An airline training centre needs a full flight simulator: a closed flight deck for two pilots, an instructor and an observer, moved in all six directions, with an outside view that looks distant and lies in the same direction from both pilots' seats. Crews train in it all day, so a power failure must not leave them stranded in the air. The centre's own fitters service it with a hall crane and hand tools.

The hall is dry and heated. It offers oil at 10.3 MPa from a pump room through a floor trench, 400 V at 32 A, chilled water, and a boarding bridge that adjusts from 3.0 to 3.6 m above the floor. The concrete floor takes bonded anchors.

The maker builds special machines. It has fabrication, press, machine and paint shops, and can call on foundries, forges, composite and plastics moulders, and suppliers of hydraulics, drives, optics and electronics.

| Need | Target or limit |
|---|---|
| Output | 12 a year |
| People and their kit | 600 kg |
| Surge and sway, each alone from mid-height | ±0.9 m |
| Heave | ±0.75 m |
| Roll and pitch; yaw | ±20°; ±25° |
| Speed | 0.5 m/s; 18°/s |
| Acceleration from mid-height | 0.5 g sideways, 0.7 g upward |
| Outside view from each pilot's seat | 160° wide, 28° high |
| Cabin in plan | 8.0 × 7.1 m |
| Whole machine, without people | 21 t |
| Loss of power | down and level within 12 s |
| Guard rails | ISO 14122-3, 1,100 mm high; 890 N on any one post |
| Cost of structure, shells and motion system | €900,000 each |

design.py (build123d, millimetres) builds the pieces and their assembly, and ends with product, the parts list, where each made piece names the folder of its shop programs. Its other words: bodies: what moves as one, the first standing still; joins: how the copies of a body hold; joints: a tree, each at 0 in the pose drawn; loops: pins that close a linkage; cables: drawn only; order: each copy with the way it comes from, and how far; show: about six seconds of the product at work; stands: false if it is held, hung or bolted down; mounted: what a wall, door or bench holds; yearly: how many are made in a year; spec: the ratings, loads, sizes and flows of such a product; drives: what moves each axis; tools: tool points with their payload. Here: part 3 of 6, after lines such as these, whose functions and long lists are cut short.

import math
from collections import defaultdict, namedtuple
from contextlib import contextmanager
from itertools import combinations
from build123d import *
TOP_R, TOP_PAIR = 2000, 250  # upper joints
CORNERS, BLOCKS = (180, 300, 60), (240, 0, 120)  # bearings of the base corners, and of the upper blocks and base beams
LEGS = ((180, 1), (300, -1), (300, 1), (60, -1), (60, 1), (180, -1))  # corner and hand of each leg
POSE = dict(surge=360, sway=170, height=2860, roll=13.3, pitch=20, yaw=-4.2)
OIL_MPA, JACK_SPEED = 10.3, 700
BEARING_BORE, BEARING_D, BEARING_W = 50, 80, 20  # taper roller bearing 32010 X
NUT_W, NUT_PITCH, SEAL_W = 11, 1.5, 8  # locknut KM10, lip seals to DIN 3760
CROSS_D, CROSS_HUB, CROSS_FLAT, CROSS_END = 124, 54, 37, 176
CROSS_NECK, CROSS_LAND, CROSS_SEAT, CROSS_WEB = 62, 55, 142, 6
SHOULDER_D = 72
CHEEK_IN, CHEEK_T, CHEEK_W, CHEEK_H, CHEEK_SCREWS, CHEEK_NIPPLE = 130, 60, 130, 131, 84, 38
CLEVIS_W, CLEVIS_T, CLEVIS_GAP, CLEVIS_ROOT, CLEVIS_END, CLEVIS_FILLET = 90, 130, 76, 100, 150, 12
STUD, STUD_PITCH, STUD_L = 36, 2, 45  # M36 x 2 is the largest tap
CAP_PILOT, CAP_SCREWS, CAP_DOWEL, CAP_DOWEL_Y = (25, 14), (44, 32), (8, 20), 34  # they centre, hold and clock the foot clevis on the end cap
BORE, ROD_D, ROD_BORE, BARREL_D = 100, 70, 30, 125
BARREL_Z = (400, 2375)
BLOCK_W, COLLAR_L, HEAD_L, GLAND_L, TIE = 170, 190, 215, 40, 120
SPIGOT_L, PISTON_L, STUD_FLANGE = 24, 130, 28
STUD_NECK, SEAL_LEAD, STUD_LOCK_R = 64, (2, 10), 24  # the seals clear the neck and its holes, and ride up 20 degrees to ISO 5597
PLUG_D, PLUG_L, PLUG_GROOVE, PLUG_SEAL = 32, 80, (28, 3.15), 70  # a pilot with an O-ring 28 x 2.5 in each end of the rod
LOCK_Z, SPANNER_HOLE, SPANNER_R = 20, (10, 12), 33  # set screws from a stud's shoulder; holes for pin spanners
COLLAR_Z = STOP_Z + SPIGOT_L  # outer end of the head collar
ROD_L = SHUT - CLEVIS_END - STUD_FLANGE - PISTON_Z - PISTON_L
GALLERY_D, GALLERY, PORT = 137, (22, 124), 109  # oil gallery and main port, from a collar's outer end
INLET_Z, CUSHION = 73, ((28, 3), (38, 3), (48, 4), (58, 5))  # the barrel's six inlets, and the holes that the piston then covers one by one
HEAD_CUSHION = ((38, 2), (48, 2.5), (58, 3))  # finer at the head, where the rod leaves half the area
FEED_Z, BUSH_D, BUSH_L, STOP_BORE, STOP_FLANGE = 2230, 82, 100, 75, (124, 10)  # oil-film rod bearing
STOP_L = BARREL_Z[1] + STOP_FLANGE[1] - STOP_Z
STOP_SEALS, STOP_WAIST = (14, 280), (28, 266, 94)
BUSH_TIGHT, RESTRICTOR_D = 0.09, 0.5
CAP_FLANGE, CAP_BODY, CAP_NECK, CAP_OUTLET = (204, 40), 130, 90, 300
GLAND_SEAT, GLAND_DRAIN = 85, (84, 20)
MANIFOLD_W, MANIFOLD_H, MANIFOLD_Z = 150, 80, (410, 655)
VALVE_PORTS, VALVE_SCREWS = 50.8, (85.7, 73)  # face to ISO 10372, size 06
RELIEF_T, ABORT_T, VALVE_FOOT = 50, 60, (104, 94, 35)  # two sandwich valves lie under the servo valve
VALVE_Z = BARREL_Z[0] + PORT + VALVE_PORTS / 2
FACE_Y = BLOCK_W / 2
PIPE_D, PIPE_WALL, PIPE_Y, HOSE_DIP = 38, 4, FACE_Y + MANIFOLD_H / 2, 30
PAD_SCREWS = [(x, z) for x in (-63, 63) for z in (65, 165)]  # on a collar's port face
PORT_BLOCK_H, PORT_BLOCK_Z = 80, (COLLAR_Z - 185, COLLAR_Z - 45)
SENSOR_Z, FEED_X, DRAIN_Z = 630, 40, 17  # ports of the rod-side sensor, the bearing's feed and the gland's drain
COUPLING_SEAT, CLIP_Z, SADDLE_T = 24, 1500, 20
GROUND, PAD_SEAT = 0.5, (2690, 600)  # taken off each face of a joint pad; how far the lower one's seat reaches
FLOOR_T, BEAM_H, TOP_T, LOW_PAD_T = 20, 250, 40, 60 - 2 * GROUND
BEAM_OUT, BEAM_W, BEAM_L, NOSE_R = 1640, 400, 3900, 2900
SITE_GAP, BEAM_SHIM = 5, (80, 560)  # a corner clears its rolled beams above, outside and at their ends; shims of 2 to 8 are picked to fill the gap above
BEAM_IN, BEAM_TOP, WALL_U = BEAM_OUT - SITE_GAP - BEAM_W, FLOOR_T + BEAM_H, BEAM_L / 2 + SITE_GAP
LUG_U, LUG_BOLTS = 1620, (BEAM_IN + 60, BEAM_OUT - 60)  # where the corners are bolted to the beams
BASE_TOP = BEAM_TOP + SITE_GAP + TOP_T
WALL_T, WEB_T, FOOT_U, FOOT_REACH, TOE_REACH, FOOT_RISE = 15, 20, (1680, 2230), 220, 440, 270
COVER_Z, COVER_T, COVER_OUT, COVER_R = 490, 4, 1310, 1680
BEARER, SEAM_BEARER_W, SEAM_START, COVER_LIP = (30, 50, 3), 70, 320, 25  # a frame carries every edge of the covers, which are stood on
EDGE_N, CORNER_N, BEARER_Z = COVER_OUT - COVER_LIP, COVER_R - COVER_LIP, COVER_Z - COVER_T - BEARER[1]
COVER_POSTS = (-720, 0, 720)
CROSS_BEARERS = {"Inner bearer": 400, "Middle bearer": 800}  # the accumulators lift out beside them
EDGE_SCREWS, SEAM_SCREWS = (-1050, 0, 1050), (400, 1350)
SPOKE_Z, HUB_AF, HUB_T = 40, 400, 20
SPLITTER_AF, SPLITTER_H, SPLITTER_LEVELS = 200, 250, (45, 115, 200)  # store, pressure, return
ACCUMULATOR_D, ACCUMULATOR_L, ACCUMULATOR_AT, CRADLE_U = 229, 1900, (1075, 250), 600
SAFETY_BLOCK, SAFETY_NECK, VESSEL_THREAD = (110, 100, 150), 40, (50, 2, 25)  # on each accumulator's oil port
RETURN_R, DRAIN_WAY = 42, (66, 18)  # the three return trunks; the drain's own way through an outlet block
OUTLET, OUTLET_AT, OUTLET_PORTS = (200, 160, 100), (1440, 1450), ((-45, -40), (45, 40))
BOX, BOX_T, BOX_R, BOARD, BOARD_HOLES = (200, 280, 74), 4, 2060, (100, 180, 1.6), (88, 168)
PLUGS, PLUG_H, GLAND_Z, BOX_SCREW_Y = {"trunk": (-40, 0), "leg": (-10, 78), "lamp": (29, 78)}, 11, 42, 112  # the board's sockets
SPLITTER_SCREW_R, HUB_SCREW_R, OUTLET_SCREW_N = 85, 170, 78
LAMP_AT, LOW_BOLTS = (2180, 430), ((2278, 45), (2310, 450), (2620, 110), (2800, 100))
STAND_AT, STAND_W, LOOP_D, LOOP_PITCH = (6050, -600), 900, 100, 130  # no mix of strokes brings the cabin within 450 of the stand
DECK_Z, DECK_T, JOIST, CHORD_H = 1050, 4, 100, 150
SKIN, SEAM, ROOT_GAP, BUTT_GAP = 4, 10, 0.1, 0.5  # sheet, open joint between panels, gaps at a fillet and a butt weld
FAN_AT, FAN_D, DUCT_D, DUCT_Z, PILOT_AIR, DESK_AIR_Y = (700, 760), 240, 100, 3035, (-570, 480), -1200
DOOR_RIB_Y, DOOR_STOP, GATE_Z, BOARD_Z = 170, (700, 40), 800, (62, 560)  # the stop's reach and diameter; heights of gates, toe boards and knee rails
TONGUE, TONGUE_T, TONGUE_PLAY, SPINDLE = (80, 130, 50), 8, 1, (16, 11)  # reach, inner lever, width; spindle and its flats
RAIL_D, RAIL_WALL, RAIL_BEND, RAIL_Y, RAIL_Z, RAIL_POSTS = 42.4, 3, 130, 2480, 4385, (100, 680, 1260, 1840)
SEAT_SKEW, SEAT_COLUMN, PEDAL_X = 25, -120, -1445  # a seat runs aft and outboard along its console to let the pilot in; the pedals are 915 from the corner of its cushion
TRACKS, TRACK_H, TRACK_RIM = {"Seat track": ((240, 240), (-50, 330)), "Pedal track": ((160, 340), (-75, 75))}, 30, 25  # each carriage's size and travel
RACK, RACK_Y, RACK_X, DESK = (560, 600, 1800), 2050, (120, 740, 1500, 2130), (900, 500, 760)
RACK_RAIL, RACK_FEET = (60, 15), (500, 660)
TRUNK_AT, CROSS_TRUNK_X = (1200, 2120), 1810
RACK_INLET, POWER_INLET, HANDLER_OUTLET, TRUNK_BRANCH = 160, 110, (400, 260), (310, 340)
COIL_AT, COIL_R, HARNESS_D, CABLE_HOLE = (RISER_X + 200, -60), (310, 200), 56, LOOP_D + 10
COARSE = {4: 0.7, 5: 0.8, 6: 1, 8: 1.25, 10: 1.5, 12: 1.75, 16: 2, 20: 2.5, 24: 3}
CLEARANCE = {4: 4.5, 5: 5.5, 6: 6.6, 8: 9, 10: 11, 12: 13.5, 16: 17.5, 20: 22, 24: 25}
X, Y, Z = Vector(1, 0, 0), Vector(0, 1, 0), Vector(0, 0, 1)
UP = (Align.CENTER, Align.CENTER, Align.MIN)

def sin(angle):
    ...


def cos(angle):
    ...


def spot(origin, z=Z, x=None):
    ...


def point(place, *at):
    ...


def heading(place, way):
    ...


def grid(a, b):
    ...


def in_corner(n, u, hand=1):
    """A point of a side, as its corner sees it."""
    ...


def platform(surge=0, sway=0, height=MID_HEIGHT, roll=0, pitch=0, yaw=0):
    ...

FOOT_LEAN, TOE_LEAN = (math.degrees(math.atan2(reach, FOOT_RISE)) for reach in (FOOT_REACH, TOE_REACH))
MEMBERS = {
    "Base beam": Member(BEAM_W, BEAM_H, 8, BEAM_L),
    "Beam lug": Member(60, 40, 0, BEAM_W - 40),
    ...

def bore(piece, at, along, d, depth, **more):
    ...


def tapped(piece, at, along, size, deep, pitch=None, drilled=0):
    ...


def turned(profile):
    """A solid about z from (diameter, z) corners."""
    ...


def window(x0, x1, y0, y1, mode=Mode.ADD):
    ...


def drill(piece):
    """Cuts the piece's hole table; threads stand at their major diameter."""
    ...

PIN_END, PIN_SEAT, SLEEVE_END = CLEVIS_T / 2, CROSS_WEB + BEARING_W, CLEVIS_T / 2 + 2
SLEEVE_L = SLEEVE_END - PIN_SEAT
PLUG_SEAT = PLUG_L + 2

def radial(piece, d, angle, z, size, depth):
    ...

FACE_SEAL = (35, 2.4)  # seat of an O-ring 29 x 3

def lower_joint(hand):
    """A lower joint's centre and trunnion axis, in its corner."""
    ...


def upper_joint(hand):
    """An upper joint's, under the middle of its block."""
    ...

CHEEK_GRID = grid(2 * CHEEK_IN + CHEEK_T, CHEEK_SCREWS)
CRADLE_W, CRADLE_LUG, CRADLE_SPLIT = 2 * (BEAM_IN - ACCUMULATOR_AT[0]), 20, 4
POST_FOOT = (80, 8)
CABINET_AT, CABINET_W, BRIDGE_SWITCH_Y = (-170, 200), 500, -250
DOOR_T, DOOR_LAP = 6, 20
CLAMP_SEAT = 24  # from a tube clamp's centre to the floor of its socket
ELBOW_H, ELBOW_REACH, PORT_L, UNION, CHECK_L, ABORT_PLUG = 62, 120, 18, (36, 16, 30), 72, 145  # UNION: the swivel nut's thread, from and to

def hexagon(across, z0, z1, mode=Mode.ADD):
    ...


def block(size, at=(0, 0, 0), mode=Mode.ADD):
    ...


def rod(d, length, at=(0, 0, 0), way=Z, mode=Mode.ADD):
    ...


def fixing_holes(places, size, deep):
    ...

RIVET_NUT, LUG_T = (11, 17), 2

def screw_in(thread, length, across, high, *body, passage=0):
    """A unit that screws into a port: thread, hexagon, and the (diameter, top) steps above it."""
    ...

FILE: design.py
def make_pipe_band():
    with BuildPart() as part:
        with BuildSketch():
            for extra, mode in ((0.8, Mode.ADD), (0, Mode.SUBTRACT)):
                large, small, lean = BARREL_D / 2 + extra, PIPE_D / 2 + extra, math.degrees(math.asin((BARREL_D - PIPE_D) / 2 / PIPE_Y))
                side = [(large * cos(lean), large * sin(lean)), (small * cos(lean), PIPE_Y + small * sin(lean))]
                other = [(-x, y) for x, y in side]
                with BuildLine():
                    ThreePointArc(side[0], (0, -large), other[0])
                    ThreePointArc(side[1], (0, PIPE_Y + small), other[1])
                    Line(*side)
                    Line(*other)
                make_face(mode=mode)
        extrude(amount=SADDLE_T)
    return part.part


# Units that are screwed down: screw size, thickness of the flange, places of its holes
FIXINGS = {
    "Leg junction": (5, 20, [(0, -68), (0, 68)]),
    "Stop button": (4, 6, [(0, -42), (0, 42)]),
    "Terminal cabinet": (8, 4, [(0, -CABINET_W / 2), (0, CABINET_W / 2)]),
    "Display": (4, 6, [(0, -97), (0, 97)]),
    "Thrust levers": (6, 4, grid(700, 360)),
    "Sidestick": (6, 4, grid(140, 100)),
    **{name: (8, TRACK_H, [(end + way * size[0] / 3, side * (size[1] + TRACK_RIM) / 2) for way, end in zip((-1, 1), travel) for side in (-1, 1)]) for name, (size, travel) in TRACKS.items()},
    "Overhead panel": (6, 4, grid(760, 400)),
    "Seat": (8, 8, grid(300, 360)),
    "Touch screen": (6, 4, [(-70, 60), (70, 60)]),
    "Loudspeaker": (4, 4, grid(180, 300)),
    "Smoke detector": (4, 6, [(0, -62), (0, 62)]),
    "Projector": (8, 8, grid(400, 590)),
    "Door switch": (4, 4, [(0, -25), (0, 25)]),
    "Bridge switch": (5, 6, [(0, -29), (0, 29)]),
    "Cabin light": (4, 6, [(-140, 0), (140, 0)]),
    "Door stop": (8, 10, [(0, 0)]),
    "Air outlet": (4, 4, [(0, -92), (0, 92)]),
    "Hood fan": (4, 6, grid(FAN_D, FAN_D)),
    "Earth lug": (8, LUG_T, [(0, 0)]),
    **dict.fromkeys(("Loop clamp", "Harness clamp"), (8, 8, [(-74, 0), (74, 0)])),
    **dict.fromkeys(("Interface rack", "Power cabinet", "Air handler"), (8, 7.5, grid(*RACK_FEET)[::2])),  # in front; the back of the plinth slides under a keeper
}


def flange(piece, length, width):
    size, thickness, places = FIXINGS[piece]
    block((length, width, thickness))
    fixing_holes(places, size, thickness)


JUNCTION_PORTS = [(x, y) for x in (-14, 14) for y in (-45, -15, 15, 45)]


def make_leg_junction():
    with BuildPart() as part:
        flange("Leg junction", 56, 150)
        for x, y in JUNCTION_PORTS:
            rod(15, 25, (x, y, 20))  # M12 plugs, keyed
    return part.part


def cable_clamp(piece, d):
    with BuildPart() as part:
        flange(piece, 174, d + 24)
        rod(d + 24, 30)
        Hole(d / 2)
    return part.part


def make_loop_clamp():
    return cable_clamp("Loop clamp", LOOP_D)


def make_harness_clamp():
    return cable_clamp("Harness clamp", HARNESS_D)


def make_earth_lug():
    with BuildPart() as part:
        flange("Earth lug", 24, 16)
        rod(9, 22, (10, 0, 4.5), X)
    return part.part


def make_warning_lamp():
    with BuildPart() as part:
        rod(20, 25, way=-Z)
        rod(60, 130)
        rod(100, 130, (0, 0, 130))
        fillet(part.edges().sort_by(Axis.Z)[-1], 40)
    return part.part


def make_chin_lamp():
    with BuildPart() as part:
        rod(12, 12, way=-Z)
        rod(60, 50)
        fillet(part.edges().sort_by(Axis.Z)[-1], 25)
    return part.part


def make_stop_button():
    with BuildPart() as part:
        flange("Stop button", 68, 100)
        block((68, 68, 55))
        rod(22, 70)
        rod(40, 14, (0, 0, 70))
    return part.part


def make_terminal_cabinet():
    with BuildPart() as part:
        flange("Terminal cabinet", CABINET_W, CABINET_W + 40)
        block((CABINET_W, CABINET_W - 60, 210))
    return part.part


def make_cable_gland():
    return screw_in(16, 8, 19, 3.5, (15.2, 5.5), (21.2, 20), (18, 25), passage=10)


STANDOFF_L, SPACER_L = 10, 58.4


def spacer(length, thread):
    with BuildPart() as part:
        add(screw_in(4, thread, 7, length))
        rod(4, 8, (0, 0, length), -Z, Mode.SUBTRACT)
    return part.part


def make_standoff():
    return spacer(STANDOFF_L, BOX_T)


def make_spacer():
    return spacer(SPACER_L, 8)


ACCUMULATOR_PORT = ACCUMULATOR_L / 2 + 90


def make_accumulator():
    with BuildPart() as part:
        Cylinder(ACCUMULATOR_D / 2, ACCUMULATOR_L)
        fillet(part.edges().filter_by(GeomType.CIRCLE), 75)
        rod(70, ACCUMULATOR_PORT)
        rod(40, ACCUMULATOR_PORT - 30, way=-Z)
        drill("Accumulator")
    return part.part


def make_safety_block():
    """z runs out of the vessel and y up. Gauge, relief valve and dump valve lie on the vessel's side of the ball valve."""
    top, near, far = SAFETY_BLOCK[1] / 2, SAFETY_NECK + 35, SAFETY_NECK + SAFETY_BLOCK[2] - 30
    with BuildPart() as part:
        add(screw_in(VESSEL_THREAD[0], VESSEL_THREAD[2], 65, 25, (55, SAFETY_NECK)))  # the block is aimed on this adapter
        block(SAFETY_BLOCK, (0, 0, SAFETY_NECK))
        rod(34, 90, (0, 0, far))  # sealed relief valve
        rod(14, 40, (-30, top, near), Y)
        rod(63, 30, (-15, top + 60, near), -X)  # gauge
        rod(14, 45, (-25, top, far), Y)
        rod(50, 14, (-25, top + 45, far), Y)  # dump wheel
        rod(24, 30, (25, top, near), Y)
        block((20, 8, 170), (25, top + 30, near - 12))  # lever of the ball valve
        rod(30, near + VESSEL_THREAD[2] + 20, (0, 0, -VESSEL_THREAD[2]), mode=Mode.SUBTRACT)
        drill("Safety block")
    return part.part


def make_display():
    with BuildPart() as part:
        flange("Display", 190, 210)
        block((168, 168, 220), (0, 0, -220))
        block((158, 158, 2), (0, 0, 4), Mode.SUBTRACT)
    return part.part


def make_thrust_levers():
    with BuildPart() as part:
        flange("Thrust levers", 780, 390)
        with Locations((-240, 0), (230, 0)), GridLocations(0, 170, 1, 2):
            Box(200, 146, 30, align=UP)  # flight management and radio panels
        block((220, 200, 70))
        for y in (-45, 45):
            block((20, 12, 190), (0, y, 0))
            rod(36, 70, (0, y - 35, 190), Y)
    return part.part


def make_sidestick():
    with BuildPart() as part:
        flange("Sidestick", 170, 130)
        add(turned([(0, 0), (100, 0), (90, 20), (30, 60), (30, 80), (42, 100), (38, 170), (48, 200), (0, 210)]))
    return part.part


TRACK_BED, CARRIAGE_T, TRACK_LIP = 8, 12, 15


def track(piece):
    """A carriage runs under its two lips, from end wall to end wall."""
    (length, width), (start, end) = TRACKS[piece]
    run, middle = length + end - start, (start + end) / 2
    with BuildPart() as part:
        block((run + 2 * TRACK_RIM, width + 2 * TRACK_RIM, TRACK_H), (middle, 0, 0))
        block((run, width + 0.2, CARRIAGE_T + 0.2), (middle, 0, TRACK_BED - 0.1), Mode.SUBTRACT)
        block((run, width - 2 * TRACK_LIP, TRACK_H), (middle, 0, TRACK_BED), Mode.SUBTRACT)
        fixing_holes(FIXINGS[piece][2], 8, TRACK_H)
    return part.part


def carriage(piece, height):
    (length, width), _ = TRACKS[piece]
    with BuildPart() as part:
        block((length, width, CARRIAGE_T), (0, 0, TRACK_BED))
        block((length - 40, width - 2 * TRACK_LIP - 10, height - TRACK_BED), (0, 0, TRACK_BED))
    return part.part


def make_seat_track():
    return track("Seat track")


def make_pedal_track():
    return track("Pedal track")


def make_pedal_set():
    with BuildPart() as part:
        add(carriage("Pedal track", 50))
        rod(70, 380, (0, -190, 68), Y)
        for y in (-120, 120):
            block((24, 110, 260), Pos(0, y, 70) * Rot(0, -20, 0))
    return part.part


def make_overhead_panel():
    with BuildPart() as part:
        flange("Overhead panel", 800, 600)
        with GridLocations(175, 150, 4, 4):
            Box(170, 146, 70, align=UP)
    return part.part


def upholstery():
    """Cushion, back, headrest and armrests of a seat that faces -x."""
    with BuildPart() as part:
        block((480, 460, 120), (-20, 0, 360))
        fillet(part.edges().filter_by(Axis.Z).group_by(Axis.X)[0], 80)
        block((120, 450, 680), Pos(200, 0, 440) * Rot(0, 10, 0))
        block((100, 260, 260), Pos(312, 0, 1070) * Rot(0, 10, 0))
        for y in (-250, 250):
            block((380, 60, 50), (90, y, 660))
    return part.part


def make_seat():
    with BuildPart() as part:
        add(upholstery())
        block((200, 220, 370))
        flange("Seat", 350, 410)
    return part.part


def pilot_seat(hand):
    with BuildPart() as part:
        add(upholstery())
        block((300, 100, 50), (25, hand * 320, 660))  # the forearm rests here, behind the sidestick
        add(Pos(SEAT_COLUMN, 0, 0) * Rot(0, 0, hand * SEAT_SKEW) * carriage("Seat track", 370))
    return part.part


def make_left_seat():
    return pilot_seat(-1)


def make_right_seat():
    return pilot_seat(1)


def make_touch_screen():
    with BuildPart() as part:
        flange("Touch screen", 180, 170)
        block((60, 30, 200), (0, -40, 0))
        block((400, 50, 320), (0, -20, 110))
    return part.part


def make_loudspeaker():
    with BuildPart() as part:
        flange("Loudspeaker", 220, 330)
        block((220, 250, 380))
        rod(170, 10, (-110, 0, 220), X, Mode.SUBTRACT)
    return part.part


def make_smoke_detector():
    with BuildPart() as part:
        flange("Smoke detector", 30, 140)
        add(turned([(0, 0), (100, 0), (100, 25), (60, 48), (0, 48)]))
    return part.part


def make_cabin_light():
    with BuildPart() as part:
        block((250, 110, 60))
        fillet(part.edges().group_by(Axis.Z)[-1], 20)
        flange("Cabin light", 300, 110)
    return part.part


def make_projector():
    with BuildPart() as part:  # three tubes, each with its lens
        flange("Projector", 500, 620)
        block((640, 540, 300), (0, 0, 8))
        for y in (-170, 0, 170):
            rod(140, 110, (-320, y, 160), -X)
    return part.part


def cabinet(piece, bins, louvres, mouth):
    """Its top is gasketed to the air trunk round the mouth, and its fronts are louvred."""
    with BuildPart() as part:
        flange(piece, RACK[0], RACK[1] + 100)
        block(RACK)
        for k in range(bins):
            block((482.6, 20, 1600 / bins - 20), (0, -RACK[1] / 2, 130 + k * 1600 / bins), Mode.SUBTRACT)  # 19 inch fronts
        with Locations(*[(0, -RACK[1] / 2, 160 + k * 1600 / bins + 30 * row) for k in range(bins) for row in range(louvres)]):
            Box(440, 60, 10, mode=Mode.SUBTRACT)
        extrude(Pos(0, TRUNK_AT[1] - RACK_Y, RACK[2]) * mouth, -60, mode=Mode.SUBTRACT)
        drill(piece)
    return part.part


def make_interface_rack():
    return cabinet("Interface rack", 6, 2, Circle(RACK_INLET / 2))


def make_power_cabinet():
    return cabinet("Power cabinet", 2, 3, Circle(POWER_INLET / 2))


def make_air_handler():
    return cabinet("Air handler", 1, 50, RectangleRounded(*HANDLER_OUTLET, 20))


HINGE_R = 10


def make_hinge_pin_half():
    with BuildPart() as part:
        rod(2 * HINGE_R, 60, way=-Z)
        rod(10, 40)
        block((10, 60, 60), (5 - HINGE_R - DOOR_T, 27, -60))
    return part.part


def make_hinge_eye_half():
    with BuildPart() as part:
        rod(2 * HINGE_R - 1, 60)
        block((5, 70, 60), (2.5 - HINGE_R, -37, 0))
        rod(10.1, 42, mode=Mode.SUBTRACT)
    return part.part


def make_rail_tee():
    with BuildPart() as part:
        rod(58, 64, (-32, 0, 0), X)
        rod(56, 64)
        rod(RAIL_D + 0.05, 64, (-32, 0, 0), X, Mode.SUBTRACT)
        rod(RAIL_D + 0.05, 64, Z * CLAMP_SEAT, Z, Mode.SUBTRACT)
    return part.part


def make_rail_elbow():
    with BuildPart() as part:
        Box(58, 58, 58)
        fillet(part.edges().filter_by(Axis.Y).sort_by(Axis((0, 0, 0), X + Z))[0], 28)
        for way in (X, Z):
            rod(56, 64, way=way)
        for way in (X, Z):
            rod(RAIL_D + 0.05, 64, way * CLAMP_SEAT, way, Mode.SUBTRACT)
    return part.part


TONGUE_Z = -DOOR_T - SKIN - TONGUE_PLAY


def make_door_lock():
    with BuildPart() as part:
        rod(24, DOOR_T + SKIN, way=-Z)
        hexagon(46, 0, 8)
        Hole((SPINDLE[0] + 0.1) / 2)
    return part.part


def make_door_handle():
    with BuildPart() as part:
        rod(SPINDLE[0], 8.1 - TONGUE_Z + TONGUE_T - 0.3, (0, 0, 8.1), -Z)
        for side in (-1, 1):
            block((20, 10, TONGUE_T), (0, side * (SPINDLE[1] / 2 + 5), TONGUE_Z - TONGUE_T), Mode.SUBTRACT)
        rod(8, 16, (0, 0, TONGUE_Z - TONGUE_T), mode=Mode.SUBTRACT)
        rod(22, 50, (0, 0, 8.1))
        block((120, 20, 16), (60, 0, 40))
    return part.part


def make_door_switch():
    with BuildPart() as part:
        flange("Door switch", 24, 62)
        block((24, 36, 14))
    return part.part


def make_door_stop():
    return turned([(CLEARANCE[8], 0), (DOOR_STOP[1], 0), (DOOR_STOP[1], 45), (20, 45), (20, FIXINGS["Door stop"][1]), (CLEARANCE[8], FIXINGS["Door stop"][1])])


GATE, GATE_PIN, GATE_TUBE = (450, 610), 55, 24  # reach from the post and height; the pin from the post

def make_gate_hinge():
    with BuildPart() as part:  # its spring and the bolts across its two jaws are left off
        with BuildSketch():
            window(-60, 20, 30, GATE_PIN + 55)
            window(-60, GATE_TUBE / 2, GATE_PIN - GATE_TUBE / 2, GATE[0], Mode.SUBTRACT)  # the leaf stops on both faces
        extrude(amount=GATE[1] / 2 + 8, both=True)
        for side in (-1, 1):
            block((40, 45, 8), (0, GATE_PIN - 2.5, side * (GATE[1] / 2 + 4) - 4))
            block((60, 70, 40), (0, 3, side * 70 - 20))
        rod(12, GATE[1], (0, GATE_PIN, -GATE[1] / 2))
        with BuildSketch():
            SlotCenterPoint((RAIL_D, 0), (0, 0), RAIL_D + 0.05)
        extrude(amount=GATE[1], both=True, mode=Mode.SUBTRACT)
        drill("Gate hinge")
    return part.part


def make_gate_leaf():
    reach, height = GATE[0], GATE[1] - 0.2
    with BuildPart() as part:
        with BuildSketch(Plane.YZ) as frame:
            window(GATE_PIN + 15, reach, -height / 2 + 5, height / 2 - 5)
            fillet(frame.vertices().group_by(Axis.X)[-1], 70)
            offset(amount=-GATE_TUBE, mode=Mode.SUBTRACT)
            window(GATE_PIN + 15, reach, -GATE_TUBE / 2, GATE_TUBE / 2)
        extrude(amount=GATE_TUBE / 2, both=True)
        rod(GATE_TUBE - 1, height, (0, GATE_PIN, -height / 2))
        block((10, 20, height - 10), (0, GATE_PIN + 10, 5 - height / 2))
        rod(12.1, height, (0, GATE_PIN, -height / 2), mode=Mode.SUBTRACT)
    return part.part


def make_gate_switch():
    return screw_in(12, 7.5, 17, 4, (12, 28))


def make_bridge_switch():
    with BuildPart() as part:  # the hall's boarding bridge runs onto its roller when it is drawn right back
        flange("Bridge switch", 44, 76)
        block((40, 40, 100))
        block((16, 6, 240))
        rod(30, 12, (0, -6, 240), Y)
    return part.part


SPIGOT = (140, 0, 65)  # where an air outlet takes its duct


def make_air_outlet():
    with BuildPart() as part:
        flange("Air outlet", 200, 210)
        block((200, 150, 130))
        rod(DUCT_D, SPIGOT[0], SPIGOT, -X)
        rod(DUCT_D - 4, SPIGOT[0] + 95, SPIGOT, -X, Mode.SUBTRACT)
        for z in range(30, 100, 15):
            block((20, 120, 10), (-100, 0, z), Mode.SUBTRACT)  # louvres
        block((190, 140, 120), (0, 0, 5), Mode.SUBTRACT)
        for x in range(-75, 76, 15):
            block((10, 120, 10), (x, 0, 122), Mode.SUBTRACT)
    return part.part


def make_hood_fan():
    with BuildPart() as part:
        flange("Hood fan", FAN_D + 30, FAN_D + 30)
        rod(FAN_D + 12, 90)
        with BuildSketch():  # the gaps of its guards
            for radius in range(FAN_D // 2, 50, -12):
                Circle(radius)
                Circle(radius - 9, mode=Mode.SUBTRACT)
            Rectangle(FAN_D + 2, 6, mode=Mode.SUBTRACT)
        extrude(amount=90, mode=Mode.SUBTRACT)
    return part.part


# ---------------------------------------------------------------- placing, in the order of assembly
PLACES, WHERE, BODY, STEPS = defaultdict(list), {}, {}, {}
JOINS, ORDER, JOINTS, LOOPS, DRIVES, CABLES, FLOWS, MOUNTED = ([] for _ in range(8))
Site = namedtuple("Site", "frame body steps")
SITES = [Site(Location(), "base", ORDER)]
CABIN = platform(**POSE)
EARTH, LUG_END = "#8fb432 plastic", (32, 0, 4.5)


@contextmanager
def on(place=Location(), body=None):
    """What is put inside stands in this frame, on this body."""
    SITES.append(SITES[-1]._replace(frame=SITES[-1].frame * place, body=body or SITES[-1].body))
    yield
    SITES.pop()


def step(name, way, travel):
    """way is where the piece comes from, or a list of moves from its place outward."""
    frame = SITES[-1].frame
    route = {"path": [heading(frame, move) for move in way]} if isinstance(way, list) else {"from": heading(frame, way), "travel": travel}
    SITES[-1].steps.append({"put": [name], **route})


@contextmanager
def group(name, way=Z, travel=100):
    """What is put inside is built aside, and comes as one."""
    SITES.append(SITES[-1]._replace(steps=[]))
    yield
    steps = SITES.pop().steps
    SITES[-1].steps.append({"group": name, "steps": steps})
    step("@" + name, way, travel)


def join(name, **kinds):
    for kind, others in kinds.items():
        JOINS.extend([name, other, kind] for other in ([others] if isinstance(others, str) else others))


def put(piece, place=Location(), way=Z, travel=60, body=None, **kinds):
    PLACES[piece].append(SITES[-1].frame * place)
    name = f"{piece}-{len(PLACES[piece])}"
    WHERE[name], BODY[name] = PLACES[piece][-1], body or SITES[-1].body
    step(name, way, travel)
    STEPS[name] = SITES[-1].steps
    join(name, **kinds)
    return name


def with_the_last(name):
    """What was just put comes in the same step as what went before."""
    SITES[-1].steps.pop()
    SITES[-1].steps[-1]["put"].append(name)


def push(piece, at, way=Z, travel=60, x=None, **more):
    """Puts a piece in along its own axis."""
    return put(piece, spot(at, way, x), way, travel, **more)


def seen_by(copy, place, down=0):
    """Piece, mouth and direction of a hole that lies down the axis of place."""
    local = WHERE[copy].inverse() * SITES[-1].frame * place
    return copy.rpartition("-")[0], point(local, 0, 0, -down), heading(local, -Z)


def rivet_nut(sheet, place):
    """An M8 thread in thin sheet."""
    bore(*seen_by(sheet, place), RIVET_NUT[0], DECK_T + 1)
    return put("Rivet nut", place, heading(place, Z), RIVET_NUT[1] + 5, crimp=sheet)


def early_rivet_nut(sheet, place):
    """It is set as soon as the sheet is there."""
    name, steps = rivet_nut(sheet, place), STEPS[sheet]
    own, after = SITES[-1].steps.pop(), next(k for k, done in enumerate(steps) if sheet in done.get("put", ())) + 1
    if steps[after:] and steps[after].get("put", [""])[0].startswith("Rivet nut"):
        steps[after]["put"].append(name)
    else:
        steps.insert(after, own)


def screws(kind, size, length, places, through, into, wall=0, aside=()):
    """Screws with their holes: through lists (copy, thickness); wall is the thickness of what is tapped right through.

    aside: the moves from over the hole out into the open. All go in with thread locker, as the whole machine shakes."""
    for k, place in enumerate(places):
        name, down = put(f"{kind} M{size}x{length}", place, [heading(place, Z) * (length + 5), *aside] if aside else heading(place, Z), length + 5), 0
        for copy, thickness in through:
            if copy:
                bore(*seen_by(copy, place, down), CLEARANCE[size], thickness + 1)
            down += thickness
        target = into(place) if callable(into) else into
        if 0 < wall < size:
            early_rivet_nut(target, place * Pos(0, 0, -down))
        elif target:
            tapped(*seen_by(target, place, down), size, (wall or length - down) + 2 * COARSE[size])
        if k and heading(place, Z).dot(heading(places[k - 1], Z)) > 0.99999:
            with_the_last(name)


def dowel(place, first, second):
    """A dowel at the face between first, a (copy, thickness), and a piece that it enters by the depth second, pressed into the first."""
    put("Dowel", place * Pos(0, 0, -25), heading(place, Z), press=first[0])
    bore(*seen_by(first[0], place), 16, first[1] + 3, ream=True)
    return lambda copy: bore(*seen_by(copy, place * Rot(180, 0, 0)), 16.03, second + 3, ream=True)


def port(piece, into, at, way, size, pitch, deep, drilled=0, x=None, travel=70, aside=()):
    """A fitting or a sensor in its tapped port."""
    tapped(*seen_by(into, spot(at, way, x)), size, deep, pitch, drilled)
    return put(piece, spot(at, way, x), [way * travel, *aside] if aside else way, travel)


def mount(piece, place, into, length, wall=0, travel=60, way=None, aside=()):
    size, thickness, places = FIXINGS[piece]
    name = put(piece, place, way or heading(place, Z), travel)
    screws("Cap screw", size, length, [place * Pos(x, y, thickness) for x, y in places], [(None, thickness)], into, wall, aside)
    return name


def via(at, way=None, copy=None):
    """A point of a cable, in the frame of the site or of a copy."""
    frame, body = (WHERE[copy], BODY[copy]) if copy else SITES[-1][:2]
    return [body, point(frame, at), way and heading(frame, Vector(way).normalized())]


def cable(d, *points, finish="black rubber"):
    for before, here, after in zip((points[0], *points), points, (*points[1:], points[-1])):
        here[2] = here[2] or sum(((b[1] - a[1]).normalized() for a, b in ((before, here), (here, after)) if a is not b), Vector()).normalized()
    CABLES.append({"d": d, "finish": finish, "through": list(points)})


def half(hand, z, thickness):
    """A flat piece that is drawn on +y lies turned over on the other side."""
    return Pos(0, 0, z) if hand > 0 else Pos(0, 0, z + thickness) * Rot(180, 0, 0)


def upright(at, along, thickness):
    """A plate whose y points up, evenly about the point."""
    return spot(Vector(at) - along.cross(Z) * thickness / 2, along.cross(Z), along)


def standing(size, x=0, y=0, z=0):
    """A U of sheet on its legs."""
    return spot((x - size[0] / 2, y, z), X, Z)


def footed(piece, place, under):
    """A post that is welded down by a plate."""
    return put(piece, place * Pos(0, 0, POST_FOOT[1]), weld=put("Post foot", place, weld=under))


def base_frame():
    """Three beams and three corners travel apart. Each corner slides over two beam ends, is shimmed over their webs, and is bolted to them."""
    beams, lugs, plates = {}, {}, {}
    beam_wall, lug = MEMBERS["Base beam"].wall, MEMBERS["Beam lug"]
    for side in BLOCKS:
        with on(Rot(0, 0, side) * Pos(BEAM_IN + BEAM_W / 2, 0, 0)), group(f"beam at {side}"):
            beams[side] = put("Base beam", spot((0, -BEAM_L / 2, FLOOR_T + BEAM_H / 2), Y, X))
            for end in (-1, 1):
                place = spot((-lug.length / 2, end * LUG_U, BEAM_TOP - beam_wall - lug.h / 2), X, Y)
                lugs[side, end] = put("Beam lug", place, Y * end, BEAM_L / 2 - LUG_U + lug.w, weld=beams[side])
    for corner in CORNERS:
        with on(Rot(0, 0, corner)), group(f"corner at {corner}", X, 950):
            floors = []
            for hand in (-1, 1):
                floors.append(put("Floor plate", half(hand, 0, FLOOR_T), weld=floors))
            wall = put("Corner wall", spot((*in_corner(BEAM_OUT, WALL_U), FLOOR_T + (BEAM_H + SITE_GAP) / 2), (-cos(60), -sin(60), 0), (sin(60), -cos(60), 0)), weld=floors)
            plates[corner] = put("Corner plate", Pos(0, 0, BASE_TOP - TOP_T), weld=wall)
            feet = [("Toe", Pos(NOSE_R, 0, FLOOR_T), TOE_REACH, TOE_LEAN, floors, [wall])]
            for hand, floor in zip((-1, 1), floors):
                feet += [("Foot", Rot(0, 0, 60 * hand) * Pos(BEAM_OUT, -hand * u, FLOOR_T), FOOT_REACH, FOOT_LEAN, [floor], back) for u, back in zip(FOOT_U, ([], [wall]))]
            for kind, place, reach, lean, under, back in feet:
                with on(place):
                    web = put(kind + " web", upright((0, 0, 0), X, WEB_T), X, weld=under + back)
                    put(kind + " flange", Pos(reach, 0, 0) * Rot(0, -lean, 0), X, weld=[web, plates[corner], *under])
        MOUNTED.extend(floors)
    for corner, hand in LEGS:
        side = (corner + 60 * hand) % 360
        places = [Rot(0, 0, side) * Pos(n, -hand * LUG_U, BASE_TOP) for n in LUG_BOLTS]
        for place in places:
            put("Beam shim", place * Pos(0, 0, BEAM_TOP - BASE_TOP), heading(place, Y * hand), BEAM_SHIM[1] + 20)
        screws("Bolt", 24, 90, places, [(plates[corner], TOP_T), (None, SITE_GAP), (beams[side], beam_wall)], lugs[side, -hand], lug.h)
    return beams, plates


def cover_screws():
    """Each screw of a cover: the bearing of the bearer under it, and its place."""
    return [*((0, Pos(EDGE_N, u, COVER_Z)) for u in EDGE_SCREWS),
            *((60 * hand, Rot(0, 0, 60 * hand) * Pos(r, -hand * SEAM_BEARER_W / 4, COVER_Z)) for hand in (-1, 1) for r in SEAM_SCREWS)]


def cover_frame(beams, spokes, spoke_top):
    """A rim and two triangles on posts, with a bearer under each seam"""
    z, bearers, inner = BEARER_Z + BEARER[1] / 2, {}, defaultdict(list)
    lay = lambda piece, n, **kinds: put(piece, spot((n, -MEMBERS[piece].length / 2, z), Y, X), **kinds)
    for side in BLOCKS:
        with on(Rot(0, 0, side)):
            bearers[side] = lay("Edge bearer", EDGE_N, weld=[footed("Cover post", Pos(EDGE_N, u, BEAM_TOP), beams[side]) for u in COVER_POSTS])
            for piece, n in CROSS_BEARERS.items():
                inner[side].append(lay(piece, n, weld=footed("Centre post", Pos(n, 0, spoke_top), spokes[side])))
    for corner in CORNERS:
        with on(Rot(0, 0, corner)):
            a, b = (corner - 60) % 360, (corner + 60) % 360
            rim = lay("Corner bearer", CORNER_N, weld=[bearers[a], bearers[b]])
            bearers[corner] = put("Seam bearer", spot((SEAM_START, 0, z), X, Y), weld=[rim, *inner[a], *inner[b]])
    for side in BLOCKS:
        for k, (bearing, place) in enumerate(cover_screws()):
            nut = rivet_nut(bearers[(side + bearing) % 360], Rot(0, 0, side) * place * Pos(0, 0, -COVER_T))
            if k:
                with_the_last(nut)


def safety_block(store, branch):
    """Its gauge looks out over the beam, and lever and dump wheel are reached under the cover's edge. Relief and dump have their own hose to the tank."""
    width, _, length = SAFETY_BLOCK
    unit = port("Safety block", store, (0, ACCUMULATOR_PORT, 0), Y, *VESSEL_THREAD[:2], VESSEL_THREAD[2] + 3, x=-X, travel=30, aside=[X * -140, Z * 400])
    line, tank = (port("Line coupling", unit, (-width / 2, ACCUMULATOR_PORT + SAFETY_NECK + length * share, 0), -X, 33, 2, PORT_L + 3, deep, travel=25) for share, deep in ((0.25, width / 2), (0.75, 0)))
    with on(Pos(-ACCUMULATOR_AT[0], 0, -ACCUMULATOR_AT[1])):
        cable(38, via((0, 0, 46), Z, branch), via((600, 600, 185), (1, 3, 0)), via((720, 960, 225), (1, 2, 0)), via((0, 0, 46), -Z, line))
        cable(32, via((0, 0, 46), Z, tank), via((790, 1170, 150), (-2, -1, -2)), via((620, 850, 18), (-1, -2, 0)), via((300, 450, 18), (-1, -2, 0)))


def oil_supply(beams):
    """Distribution block and accumulators, under the centre cover"""
    spokes, cradles, stores = {}, defaultdict(list), {}
    spoke_top = SPOKE_Z + MEMBERS["Spoke"].h
    for side, beam in beams.items():
        with on(Rot(0, 0, side)):
            spokes[side] = put("Spoke", spot((BEAM_IN, 0, (SPOKE_Z + spoke_top) / 2), -X, Y), travel=300, weld=beam)
            for u in (-CRADLE_U, CRADLE_U):
                cradles[side].append(put("Cradle", upright((ACCUMULATOR_AT[0], u, ACCUMULATOR_AT[1]), X, WEB_T), travel=300, weld=beam))
    cover_frame(beams, spokes, spoke_top)
    with on(Pos(0, 0, spoke_top + HUB_T)):
        with group("distribution", travel=200):
            hub = put("Hub plate", Pos(0, 0, -HUB_T))
            splitter = put("Distribution block")
            screws("Cap screw", 12, 35, [Rot(0, 0, corner) * spot((SPLITTER_SCREW_R, 0, -HUB_T), -Z) for corner in CORNERS], [(hub, HUB_T)], splitter)
            inlet = port("Check valve", splitter, (0, 0, 0), -Z, 33, 2, PORT_L + 3, SPLITTER_LEVELS[1] + 16)
        for side, spoke in spokes.items():
            screws("Cap screw", 8, 30, [Rot(0, 0, side) * Pos(HUB_SCREW_R, 0, 0)], [(hub, HUB_T)], spoke, MEMBERS["Spoke"].wall)
    cable(48, via((0, 0, CHECK_L), Z, inlet), via((0, 0, 25), -Z))  # one pressure hose from each pump, out of the floor trench
    cable(48, via((0, 0, CHECK_L), Z, splitter_port(splitter, 90, 0, "Check valve")), via((0, 390, 30), Y - Z * 2))
    for side in BLOCKS:
        with on(Rot(0, 0, side) * Pos(ACCUMULATOR_AT[0], 0, ACCUMULATOR_AT[1])):
            stores[side] = put("Accumulator", spot((0, 0, 0), Y), travel=300)
            for u, cradle in zip((-CRADLE_U, CRADLE_U), cradles[side]):
                cap = put("Cradle cap", upright((0, u, 0), X, WEB_T), travel=150, clamp=stores[side])
                screws("Cap screw", 8, 40, [Pos(x * (CRADLE_W / 2 - 17), u, CRADLE_LUG + CRADLE_SPLIT / 2) for x in (-1, 1)], [(cap, CRADLE_LUG), (None, CRADLE_SPLIT)], cradle)
        branch = splitter_port(splitter, side + 30, 0)
        with on(Rot(0, 0, side) * Pos(ACCUMULATOR_AT[0], 0, ACCUMULATOR_AT[1])):
            safety_block(stores[side], branch)
    with on(WHERE[splitter] * Rot(0, 0, -30)):
        port("Pressure switch", splitter, (SPLITTER_AF / 2, 0, SPLITTER_LEVELS[0]), X, 14, 1.5, 15, SPLITTER_AF / 2 - 8, travel=25)
    return splitter


def splitter_port(splitter, angle, level, piece="Line coupling"):
    with on(WHERE[splitter] * Rot(0, 0, angle)):
        at = (SPLITTER_AF / 2, 0, SPLITTER_LEVELS[level])
        bore(*seen_by(splitter, spot(at, X)), 24, SPLITTER_AF / 2 - (26 if level == 2 else 8))
        return port(piece, splitter, at, X, 33, 2, PORT_L + 3, travel=25)


def return_trunk(corner, splitter):
    """One hose to the floor trench for each pair of legs."""
    with on(Rot(0, 0, corner)):
        top = (RETURN_R, 0, WHERE[splitter].position.Z + SPLITTER_H)
        elbow = hose_elbow(splitter, top, Z, X, SPLITTER_H - SPLITTER_LEVELS[2] + 14)
        cable(48, via((ELBOW_REACH, 0, ELBOW_H), X, elbow), *(via((380, 0, z), -Z) for z in (215, 25)))


def outlet_block(corner, hand, plate_copy, splitter):
    """Where a leg's three hoses come down on the base."""
    branches = [splitter_port(splitter, corner + 30 * hand, level) for level in (1, 2)]
    with on(Rot(0, 0, corner + 60 * hand) * Pos(OUTLET_AT[0], -hand * OUTLET_AT[1], BASE_TOP)):
        outlet, elbows = put("Outlet block"), []
        screws("Cap screw", 12, 120, [Pos(n, 0, OUTLET[2]) for n in (-OUTLET_SCREW_N, OUTLET_SCREW_N)], [(outlet, OUTLET[2])], plate_copy)
        # The drain keeps clear of the return's back pressure, which would push the rod seal out
        drain, onward = (port("Small coupling", outlet, (side * OUTLET[0] / 2, *DRAIN_WAY), X * side, 14, 1.5, 15, OUTLET[0] / 2, travel=20) for side in (1, -1))
        cable(14, via((0, 0, 30), Z, onward), via((-360, DRAIN_WAY[0] + hand * 70, 14), (-2, hand, 0)), via((-480, DRAIN_WAY[0] + hand * 140, -140), -Z),
              via((-620, DRAIN_WAY[0] + hand * 330, 9 - BASE_TOP), (-1, 2 * hand, 0)), via((-1050, hand * 1100, 9 - BASE_TOP), (-1, 2 * hand, 0)))
        for (n, u), branch in zip(OUTLET_PORTS, branches):
            elbows.append(hose_elbow(outlet, (n, u, OUTLET[2]), Z, Y * hand, 55))
            at = (-OUTLET[0] / 2, u, OUTLET[2] / 2)
            bore(*seen_by(outlet, spot(at, -X)), 24, OUTLET[0] / 2 + n)
            feed = port("Line coupling", outlet, at, -X, 33, 2, PORT_L + 3, travel=25)
            cable(38, via((0, 0, 46), Z, branch), via((-560, u * 1.6 + hand * 200, 55), (1, -hand * 1.2, 0)), via((0, 0, 46), -Z, feed))
    return elbows, drain


def servo_box(corner, plate_copy):
    """The amplifier of a corner's two legs, and its lamps"""
    leads = {}  # each cable's way through its gland to its socket
    with on(Rot(0, 0, corner)):
        for hand in (-1, 1):
            port("Warning lamp", plate_copy, (LAMP_AT[0], hand * LAMP_AT[1], BASE_TOP), Z, 20, COARSE[20], TOP_T + 5)
    with on(Rot(0, 0, corner) * Pos(BOX_R, 0, BASE_TOP)):
        box = put("Servo box")
        screws("Cap screw", 6, 12, [Pos(0, y, BOX_T) for y in (-BOX_SCREW_Y, BOX_SCREW_Y)], [(box, BOX_T)], plate_copy)
        for use, hand in (("trunk", 0), ("leg", -1), ("leg", 1), ("lamp", -1), ("lamp", 1)):
            x, y = PLUGS[use]
            wall, out = ((x, hand * BOX[1] / 2), Y * hand) if hand else ((-BOX[0] / 2, y), -X)
            gland = port("Cable gland", box, (*wall, GLAND_Z), out, 16, 1.5, BOX_T + 3, travel=15)
            leads[use, hand] = [via((0, 0, 50), -Z, gland), via((0, 0, -12), -Z, gland), via((x, hand * y, BOX_T + STANDOFF_L + PLUG_H), -out - Z)]
        for x, y in grid(*BOARD_HOLES):
            port("Standoff", box, (x, y, BOX_T), Z, 4, COARSE[4], BOX_T + 2, travel=80)
        put("Servo board", Pos(0, 0, BOX_T + STANDOFF_L), travel=80)
        for x, y in grid(*BOARD_HOLES):
            put("Spacer", Pos(x, y, BOX[2] - SPACER_L), travel=80)
        lid = put("Servo box lid", Pos(0, 0, BOX[2]))
        screws("Cap screw", 4, 10, [Pos(x, y, BOX[2] + BOX_T) for x, y in grid(*BOARD_HOLES)], [(lid, BOX_T)], None)
        for hand in (-1, 1):
            cable(6, via((LAMP_AT[0] - BOX_R, hand * (LAMP_AT[1] - 30), GLAND_Z), Y * -hand), *leads["lamp", hand])
    return leads


def universal_joint(name, place, body, fork, leg_body):
    """A cross between two cheeks, with its four bearings, pinned in the clevis that stands at fork. Gives the cheeks."""
    cheeks, local = [], heading(place.inverse() * fork, Z)
    with group(name, heading(fork, -Z), 130):
        with on(place * Rot(math.degrees(math.atan2(-local.Y, local.Z)), 0, 0), name):
            cross = put("Cross")
            port("Grease nipple", cross, (0, 0, -CROSS_D / 2), -Z, 8, 1, 9, (CROSS_D - SHOULDER_D) / 2 + 2, travel=15)
        with on(fork, name):
            for out, spacer_at in ((Y, -CROSS_WEB), (-Y, PIN_SEAT)):
                push("Bearing cup", out * CROSS_WEB, out, 35, press=cross)
                push("Bearing cone", out * CROSS_WEB, out, 35, body=leg_body)
                push("Pin seal", out * (CROSS_FLAT - SEAL_W - 0.5), out, 15, press=cross)
                put("Bearing spacer", spot(Y * spacer_at, Y), -out, 45, leg_body)
        with on(place, body):
            for out in (X, -X):
                seal = put("Trunnion seal", spot(out * (CHEEK_IN + SEAL_W), -out), out)
                cheeks.append(push("Cheek", out * CHEEK_IN, out, x=Z, press=seal))
                port("Grease nipple", cheeks[-1], out * (CHEEK_IN + CHEEK_NIPPLE) + Z * CHEEK_W / 2, Z, 8, 1, 9, (CHEEK_W - BEARING_D) / 2 + 2, travel=15)
                push("Bearing cup", out * CROSS_SEAT, out, press=cheeks[-1])
                push("Bearing cone", out * CROSS_SEAT, out, body=name)
    with on(fork, leg_body):
        push("Joint pin", (0, 0, 0), Y, CLEVIS_T + 20)
        push("Pin sleeve", (0, -PIN_SEAT, 0), -Y, SLEEVE_L + NUT_W + 5)
        push("Locknut", (0, -SLEEVE_END, 0), -Y, NUT_W + 5)
    return cheeks


def cheek_dowels(place, pad, thickness):
    """They locate the cheeks and take the leg's side thrust."""
    return [dowel(place * Pos(side * (CHEEK_IN + CHEEK_T / 2), 0, -CHEEK_H), (pad, thickness), 27) for side in (1, -1)]


def hang_cheeks(place, cheeks, dowels, pad, thickness, cross_body):
    """The trunnion bearings are set once both cheeks are fast on the ground pad."""
    for cheek, ream, side in zip(cheeks, dowels, (1, -1)):
        ream(cheek)
        screws("Cap screw", 20, round(thickness + 2 * GROUND) + 30, [place * spot((x, y, -CHEEK_H - thickness), -Z) for x, y in CHEEK_GRID if x * side > 0], [(pad, thickness)], cheek)
    with on(place):
        for out in (X, -X):
            push("Locknut", out * (CROSS_SEAT + BEARING_W), out, 35, body=cross_body)
        for cheek, out in zip(cheeks, (X, -X)):
            push("Sealing cap", out * (CHEEK_IN + CHEEK_T - 11), out, 20, press=cheek)


Leg = namedtuple("Leg", "number corner hand block low high length way barrel rod")


def leg_ends(corner, hand, cabin):
    return Rot(0, 0, corner) * lower_joint(hand), cabin * Rot(0, 0, corner + 60 * hand) * Pos(TOP_R, 0, 0) * upper_joint(-hand)


def leg_length(corner, hand, cabin):
    low, high = leg_ends(corner, hand, cabin)
    return (high.position - low.position).length


def posed_leg(number, corner, hand):
    low, high = leg_ends(corner, hand, CABIN)
    way, frames = (high.position - low.position).normalized(), []
    for joint, z in ((low, way), (high, -way)):
        pin = way.cross(heading(joint, X)).normalized()
        frames.append(spot(joint.position, z, (pin * math.copysign(1, pin.Z)).cross(z)))
    return Leg(number, corner, hand, (corner + 60 * hand) % 360, low, high, leg_length(corner, hand, CABIN), way, *frames)


def jack_holes():
    """The oil ways of barrel, rod bearing and manifold"""
    tapped("Clevis", (0, 0, CLEVIS_END), -Z, STUD, CLEVIS_END - CLEVIS_ROOT + 4, STUD_PITCH)
    for z, way in ((0, Z), (ROD_L, -Z)):
        bore("Piston rod", (0, 0, z), way, PLUG_D - 0.5, PLUG_SEAT + 3)
        tapped("Piston rod", (0, 0, z), way, STUD, STUD_L + 4, STUD_PITCH)
    for side in (-1, 1):
        bore("Piston", (side * SPANNER_R, 0, 0), Z, *SPANNER_HOLE)
        radial("Rod stud", STUD_NECK, 90 * side, (SEAL_LEAD[1] + STUD_FLANGE) / 2, *SPANNER_HOLE)
    tapped("Rod stud", (STUD_LOCK_R, 0, STUD_FLANGE), -Z, 8, STUD_FLANGE + 3)
    radial("End cap", CAP_BODY, -90, CAP_OUTLET, 16, 50)
    for start, way, cushion in ((0, 1, CUSHION), (COLLAR_Z - BARREL_Z[0], -1, HEAD_CUSHION)):
        for angle, z, d in [*((60 * k, INLET_Z, 12) for k in range(6)), *((angle, z, d) for z, d in cushion for angle in (90, 270))]:
            radial("Barrel", BARREL_D, angle, start + way * z, d, 15)
    radial("Barrel", BARREL_D, 0, FEED_Z - BARREL_Z[0], 3, 15)  # narrower than the cord of the O-ring that slides over it
    for angle in (30, 150, 270):
        radial("Rod bush", BUSH_D, angle, BUSH_L / 2, 20, 10)
        for z in (BUSH_L / 2, STOP_L - BUSH_L / 2):
            radial("Stop tube", STOP_WAIST[2], angle, z, 4, 3)
            radial("Stop tube", STOP_WAIST[2] - 6, angle, z, RESTRICTOR_D, 3.5)
    top, a, b = FACE_Y + MANIFOLD_H, VALVE_Z - VALVE_PORTS / 2, VALVE_Z + VALVE_PORTS / 2
    bore("Manifold", (0, top, a), -Y, 16, MANIFOLD_H + 1)  # A, to the cap end
    bore("Manifold", (0, top, b), -Y, 16, top - PIPE_Y)  # B, to the transfer pipe
    bore("Manifold", (0, PIPE_Y, MANIFOLD_Z[1]), -Z, 22, MANIFOLD_Z[1] - b - 2)
    for side in (1, -1):  # P and T
        x = side * VALVE_PORTS / 2
        bore("Manifold", (x, top, VALVE_Z), -Y, 16, top - PIPE_Y)
        bore("Manifold", (side * MANIFOLD_W / 2, PIPE_Y, VALVE_Z), X * -side, 24, MANIFOLD_W / 2 - 23)
    bore("Port block", (0, FACE_Y, COLLAR_Z - PORT), Y, 20, PIPE_Y - FACE_Y)
    bore("Port block", (0, PIPE_Y, PORT_BLOCK_Z[0]), Z, 22, COLLAR_Z - PORT - PORT_BLOCK_Z[0] + 12)
    for piece in ("Foot collar", "Head collar"):
        radial(piece, BLOCK_W, 90, PORT, 20, 20)


def jack_flows():
    """From the hoses to the valves' face, and from there to both sides of the piston."""
    face, off = FACE_Y + MANIFOLD_H - 10, VALVE_PORTS / 2
    for start, end in (((MANIFOLD_W / 2, PIPE_Y, VALVE_Z), (off, face, VALVE_Z)), ((-off, face, VALVE_Z), (-MANIFOLD_W / 2, PIPE_Y, VALVE_Z)),
                       ((0, face, VALVE_Z - off), (0, BORE / 4, BARREL_Z[0] + INLET_Z)), ((0, face, VALVE_Z + off), (0, (BORE + ROD_D) / 4, COLLAR_Z - INLET_Z))):
        FLOWS.append({"of": "oil", "bar": 10 * OIL_MPA, "in": point(SITES[-1].frame, start), "out": point(SITES[-1].frame, end), "bore": 5})


def stud_lock(copy, width, z):
    """A set screw, sunk in the piece's side, that bears on the stud in it."""
    tapped(*seen_by(copy, spot((width / 2, 0, z), X)), 8, (width - STUD) / 2 + 4)
    push("Set screw M8x16", (STUD / 2 + 16, 0, z), X, 25)


def foot_clevis(cap):
    """It goes on one way only, so the valves always stand in line with the pin. Its four screws clamp with 200 kN, against 41 of pull."""
    root, (d, length), seat = CLEVIS_END - CLEVIS_ROOT, CAP_DOWEL, Vector(0, CAP_DOWEL_Y, CLEVIS_END)
    bore("End cap", seat, Z, d, length / 2 + 3, ream=True)
    bore("Foot clevis", seat, -Z, d + 0.2, length / 2 + 3)
    bore("Foot clevis", (0, 0, CLEVIS_END), -Z, CAP_PILOT[0], root + 3, ream=True)
    push("Cap dowel", seat + Z * length / 2, -Z, 20, press=cap)
    fork = put("Foot clevis", way=-Z)
    screws("Cap screw", 12, 70, [spot((x, y, CLEVIS_ROOT), -Z) for x, y in grid(*CAP_SCREWS)], [(fork, root)], cap)


def hose_elbow(into, at, way, x, drilled=0):
    """A straight stud goes into the port. The hose's elbow is aimed along x, and only its nut turns."""
    port("Port stud", into, at, way, 33, 2, PORT_L + 3, drilled, x, 25)
    return push("Hose elbow", at, way, 25, x)


def valve_gear(foot, head, bearing, gland, barrel):
    """Manifold, valves, sensors, pipe and leads. Gives what the hoses and the trunk reach."""
    top = FACE_Y + MANIFOLD_H
    for z in (BARREL_Z[0] + PORT, COLLAR_Z - PORT):
        push("Small O-ring", (0, FACE_Y + FACE_SEAL[1] / 2, z), Y, 10)
    manifold = put("Manifold", way=Y)
    screws("Cap screw", 12, 100, [spot((x, top, BARREL_Z[0] + z), Y) for x, z in PAD_SCREWS], [(manifold, MANIFOLD_H)], foot)
    stack = RELIEF_T + ABORT_T + VALVE_FOOT[2]
    _, abort, valve = (push(piece, (0, top + y, VALVE_Z), Y, x=X) for piece, y in (("Relief valve", 0), ("Abort valve", RELIEF_T), ("Servo valve", RELIEF_T + ABORT_T)))
    screws("Cap screw", 10, 160, [spot((x, top + stack, VALVE_Z + z), Y) for x, z in grid(*VALVE_SCREWS)], [(None, stack)], manifold)
    sensors = [port("Pressure sensor", manifold, (0, PIPE_Y, MANIFOLD_Z[0]), -Z, 14, 1.5, 15, 96), port("Pressure sensor", manifold, (0, top, SENSOR_Z), Y, 14, 1.5, 15, top - PIPE_Y - 5)]
    elbows = [hose_elbow(manifold, (side * MANIFOLD_W / 2, PIPE_Y, VALVE_Z), X * side, (0, -sin(HOSE_DIP), cos(HOSE_DIP))) for side in (1, -1)]
    feeds = [port("Small coupling", manifold, (FEED_X, PIPE_Y, MANIFOLD_Z[0]), -Z, 14, 1.5, 15, 118), port("Small coupling", bearing, (FACE_Y, 0, FEED_Z), X, 14, 1.5, 15, 25)]
    drain = port("Small coupling", gland, (0, -FACE_Y, BARREL_Z[1] + DRAIN_Z), -Y, 14, 1.5, 14.5)
    bore("Gland", (0, -FACE_Y, DRAIN_Z), Y, 5, FACE_Y - GLAND_DRAIN[0] / 2 + 1)
    lower = port("Pipe coupling", manifold, (0, PIPE_Y, MANIFOLD_Z[1]), Z, 33, 2, PORT_L + 3, x=X, travel=25)
    pipe = put("Transfer pipe", Pos(0, PIPE_Y, MANIFOLD_Z[1] + COUPLING_SEAT), travel=35, crimp=lower)  # the crimps are cutting rings under union nuts
    with group(f"port block of {barrel}", Z, 35):
        port_block = put("Port block")
        join(port("Pipe coupling", port_block, (0, PIPE_Y, PORT_BLOCK_Z[0]), -Z, 33, 2, PORT_L + 3, x=X, travel=25), crimp=pipe)
    screws("Cap screw", 12, 100, [spot((x, FACE_Y + PORT_BLOCK_H, COLLAR_Z - z), Y) for x, z in PAD_SCREWS], [(port_block, PORT_BLOCK_H)], head)
    saddle = put("Pipe saddle", Pos(0, 0, CLIP_Z), X)
    put("Pipe band", Pos(0, 0, CLIP_Z), clamp=[barrel, pipe])
    SITES[-1].steps[-1]["in_place"] = "wound"
    join(saddle, glue=barrel)  # bonded, so that it can't creep out from under the band
    switches = [port("Limit switch", into, (FACE_Y, 0, z), X, 12, 1, 19) for into, z in ((foot, BARREL_Z[0] + INLET_Z), (head, COLLAR_Z - INLET_Z))]
    junction = mount("Leg junction", spot((0, -FACE_Y, BARREL_Z[0] + COLLAR_L / 2), -Y, X), foot, 25)
    plugs = [via((x, y, 45), Z, junction) for x, y in JUNCTION_PORTS]
    cable(12, via((0, 0, 30), Z, feeds[0]), via((72, 92, 335), X - Y), via((100, 60, 380), Z), via((100, 55, 620), Z), via((62, 75, 1000), Z), via((62, 75, 1600), Z), via((150, 55, 1900), Z), via((185, 0, FEED_Z - 70), Z), via((0, 0, 30), -Z, feeds[1]), finish="steel")
    cable(6, plugs[0], via((-14, -170, 380), -Z), via((0, -95, CAP_OUTLET), Y), via((0, -5, CAP_OUTLET + 3), Y))
    cable(6, plugs[1], via((-70, -165, 460), -X), via((-120, -80, 430), Y), via((-110, 260, 380), Y), via((-45, 150, 108), X, valve), via((0, 65, 108), -Y, valve))
    cable(6, plugs[2], via((-90, -175, 515), -X), via((-205, 100, VALVE_Z), Y), via((-ABORT_PLUG, 0, ABORT_T / 2), X, abort))
    cable(6, plugs[4], via((70, -165, 420), X), via((125, -40, 320), Y), via((50, PIPE_Y, 285), -X), via((0, 0, 75), -Z, sensors[0]))
    cable(6, plugs[5], via((90, -180, 450), X), via((200, 100, 470), Y), via((70, top + 125, SENSOR_Z), -X), via((0, 0, 75), -Z, sensors[1]))
    cable(6, plugs[6], via((80, -170, 510), X), via((170, -50, BARREL_Z[0] + INLET_Z + 10), Y), via((0, 0, 45), -Z, switches[0]))
    cable(6, plugs[7], via((25, -170, 600), Z), via((50, -50, 850), Z), via((50, -50, 1700), Z), via((170, -15, COLLAR_Z - INLET_Z - 70), Z), via((0, 0, 45), -Z, switches[1]))
    return elbows, drain, plugs[3]
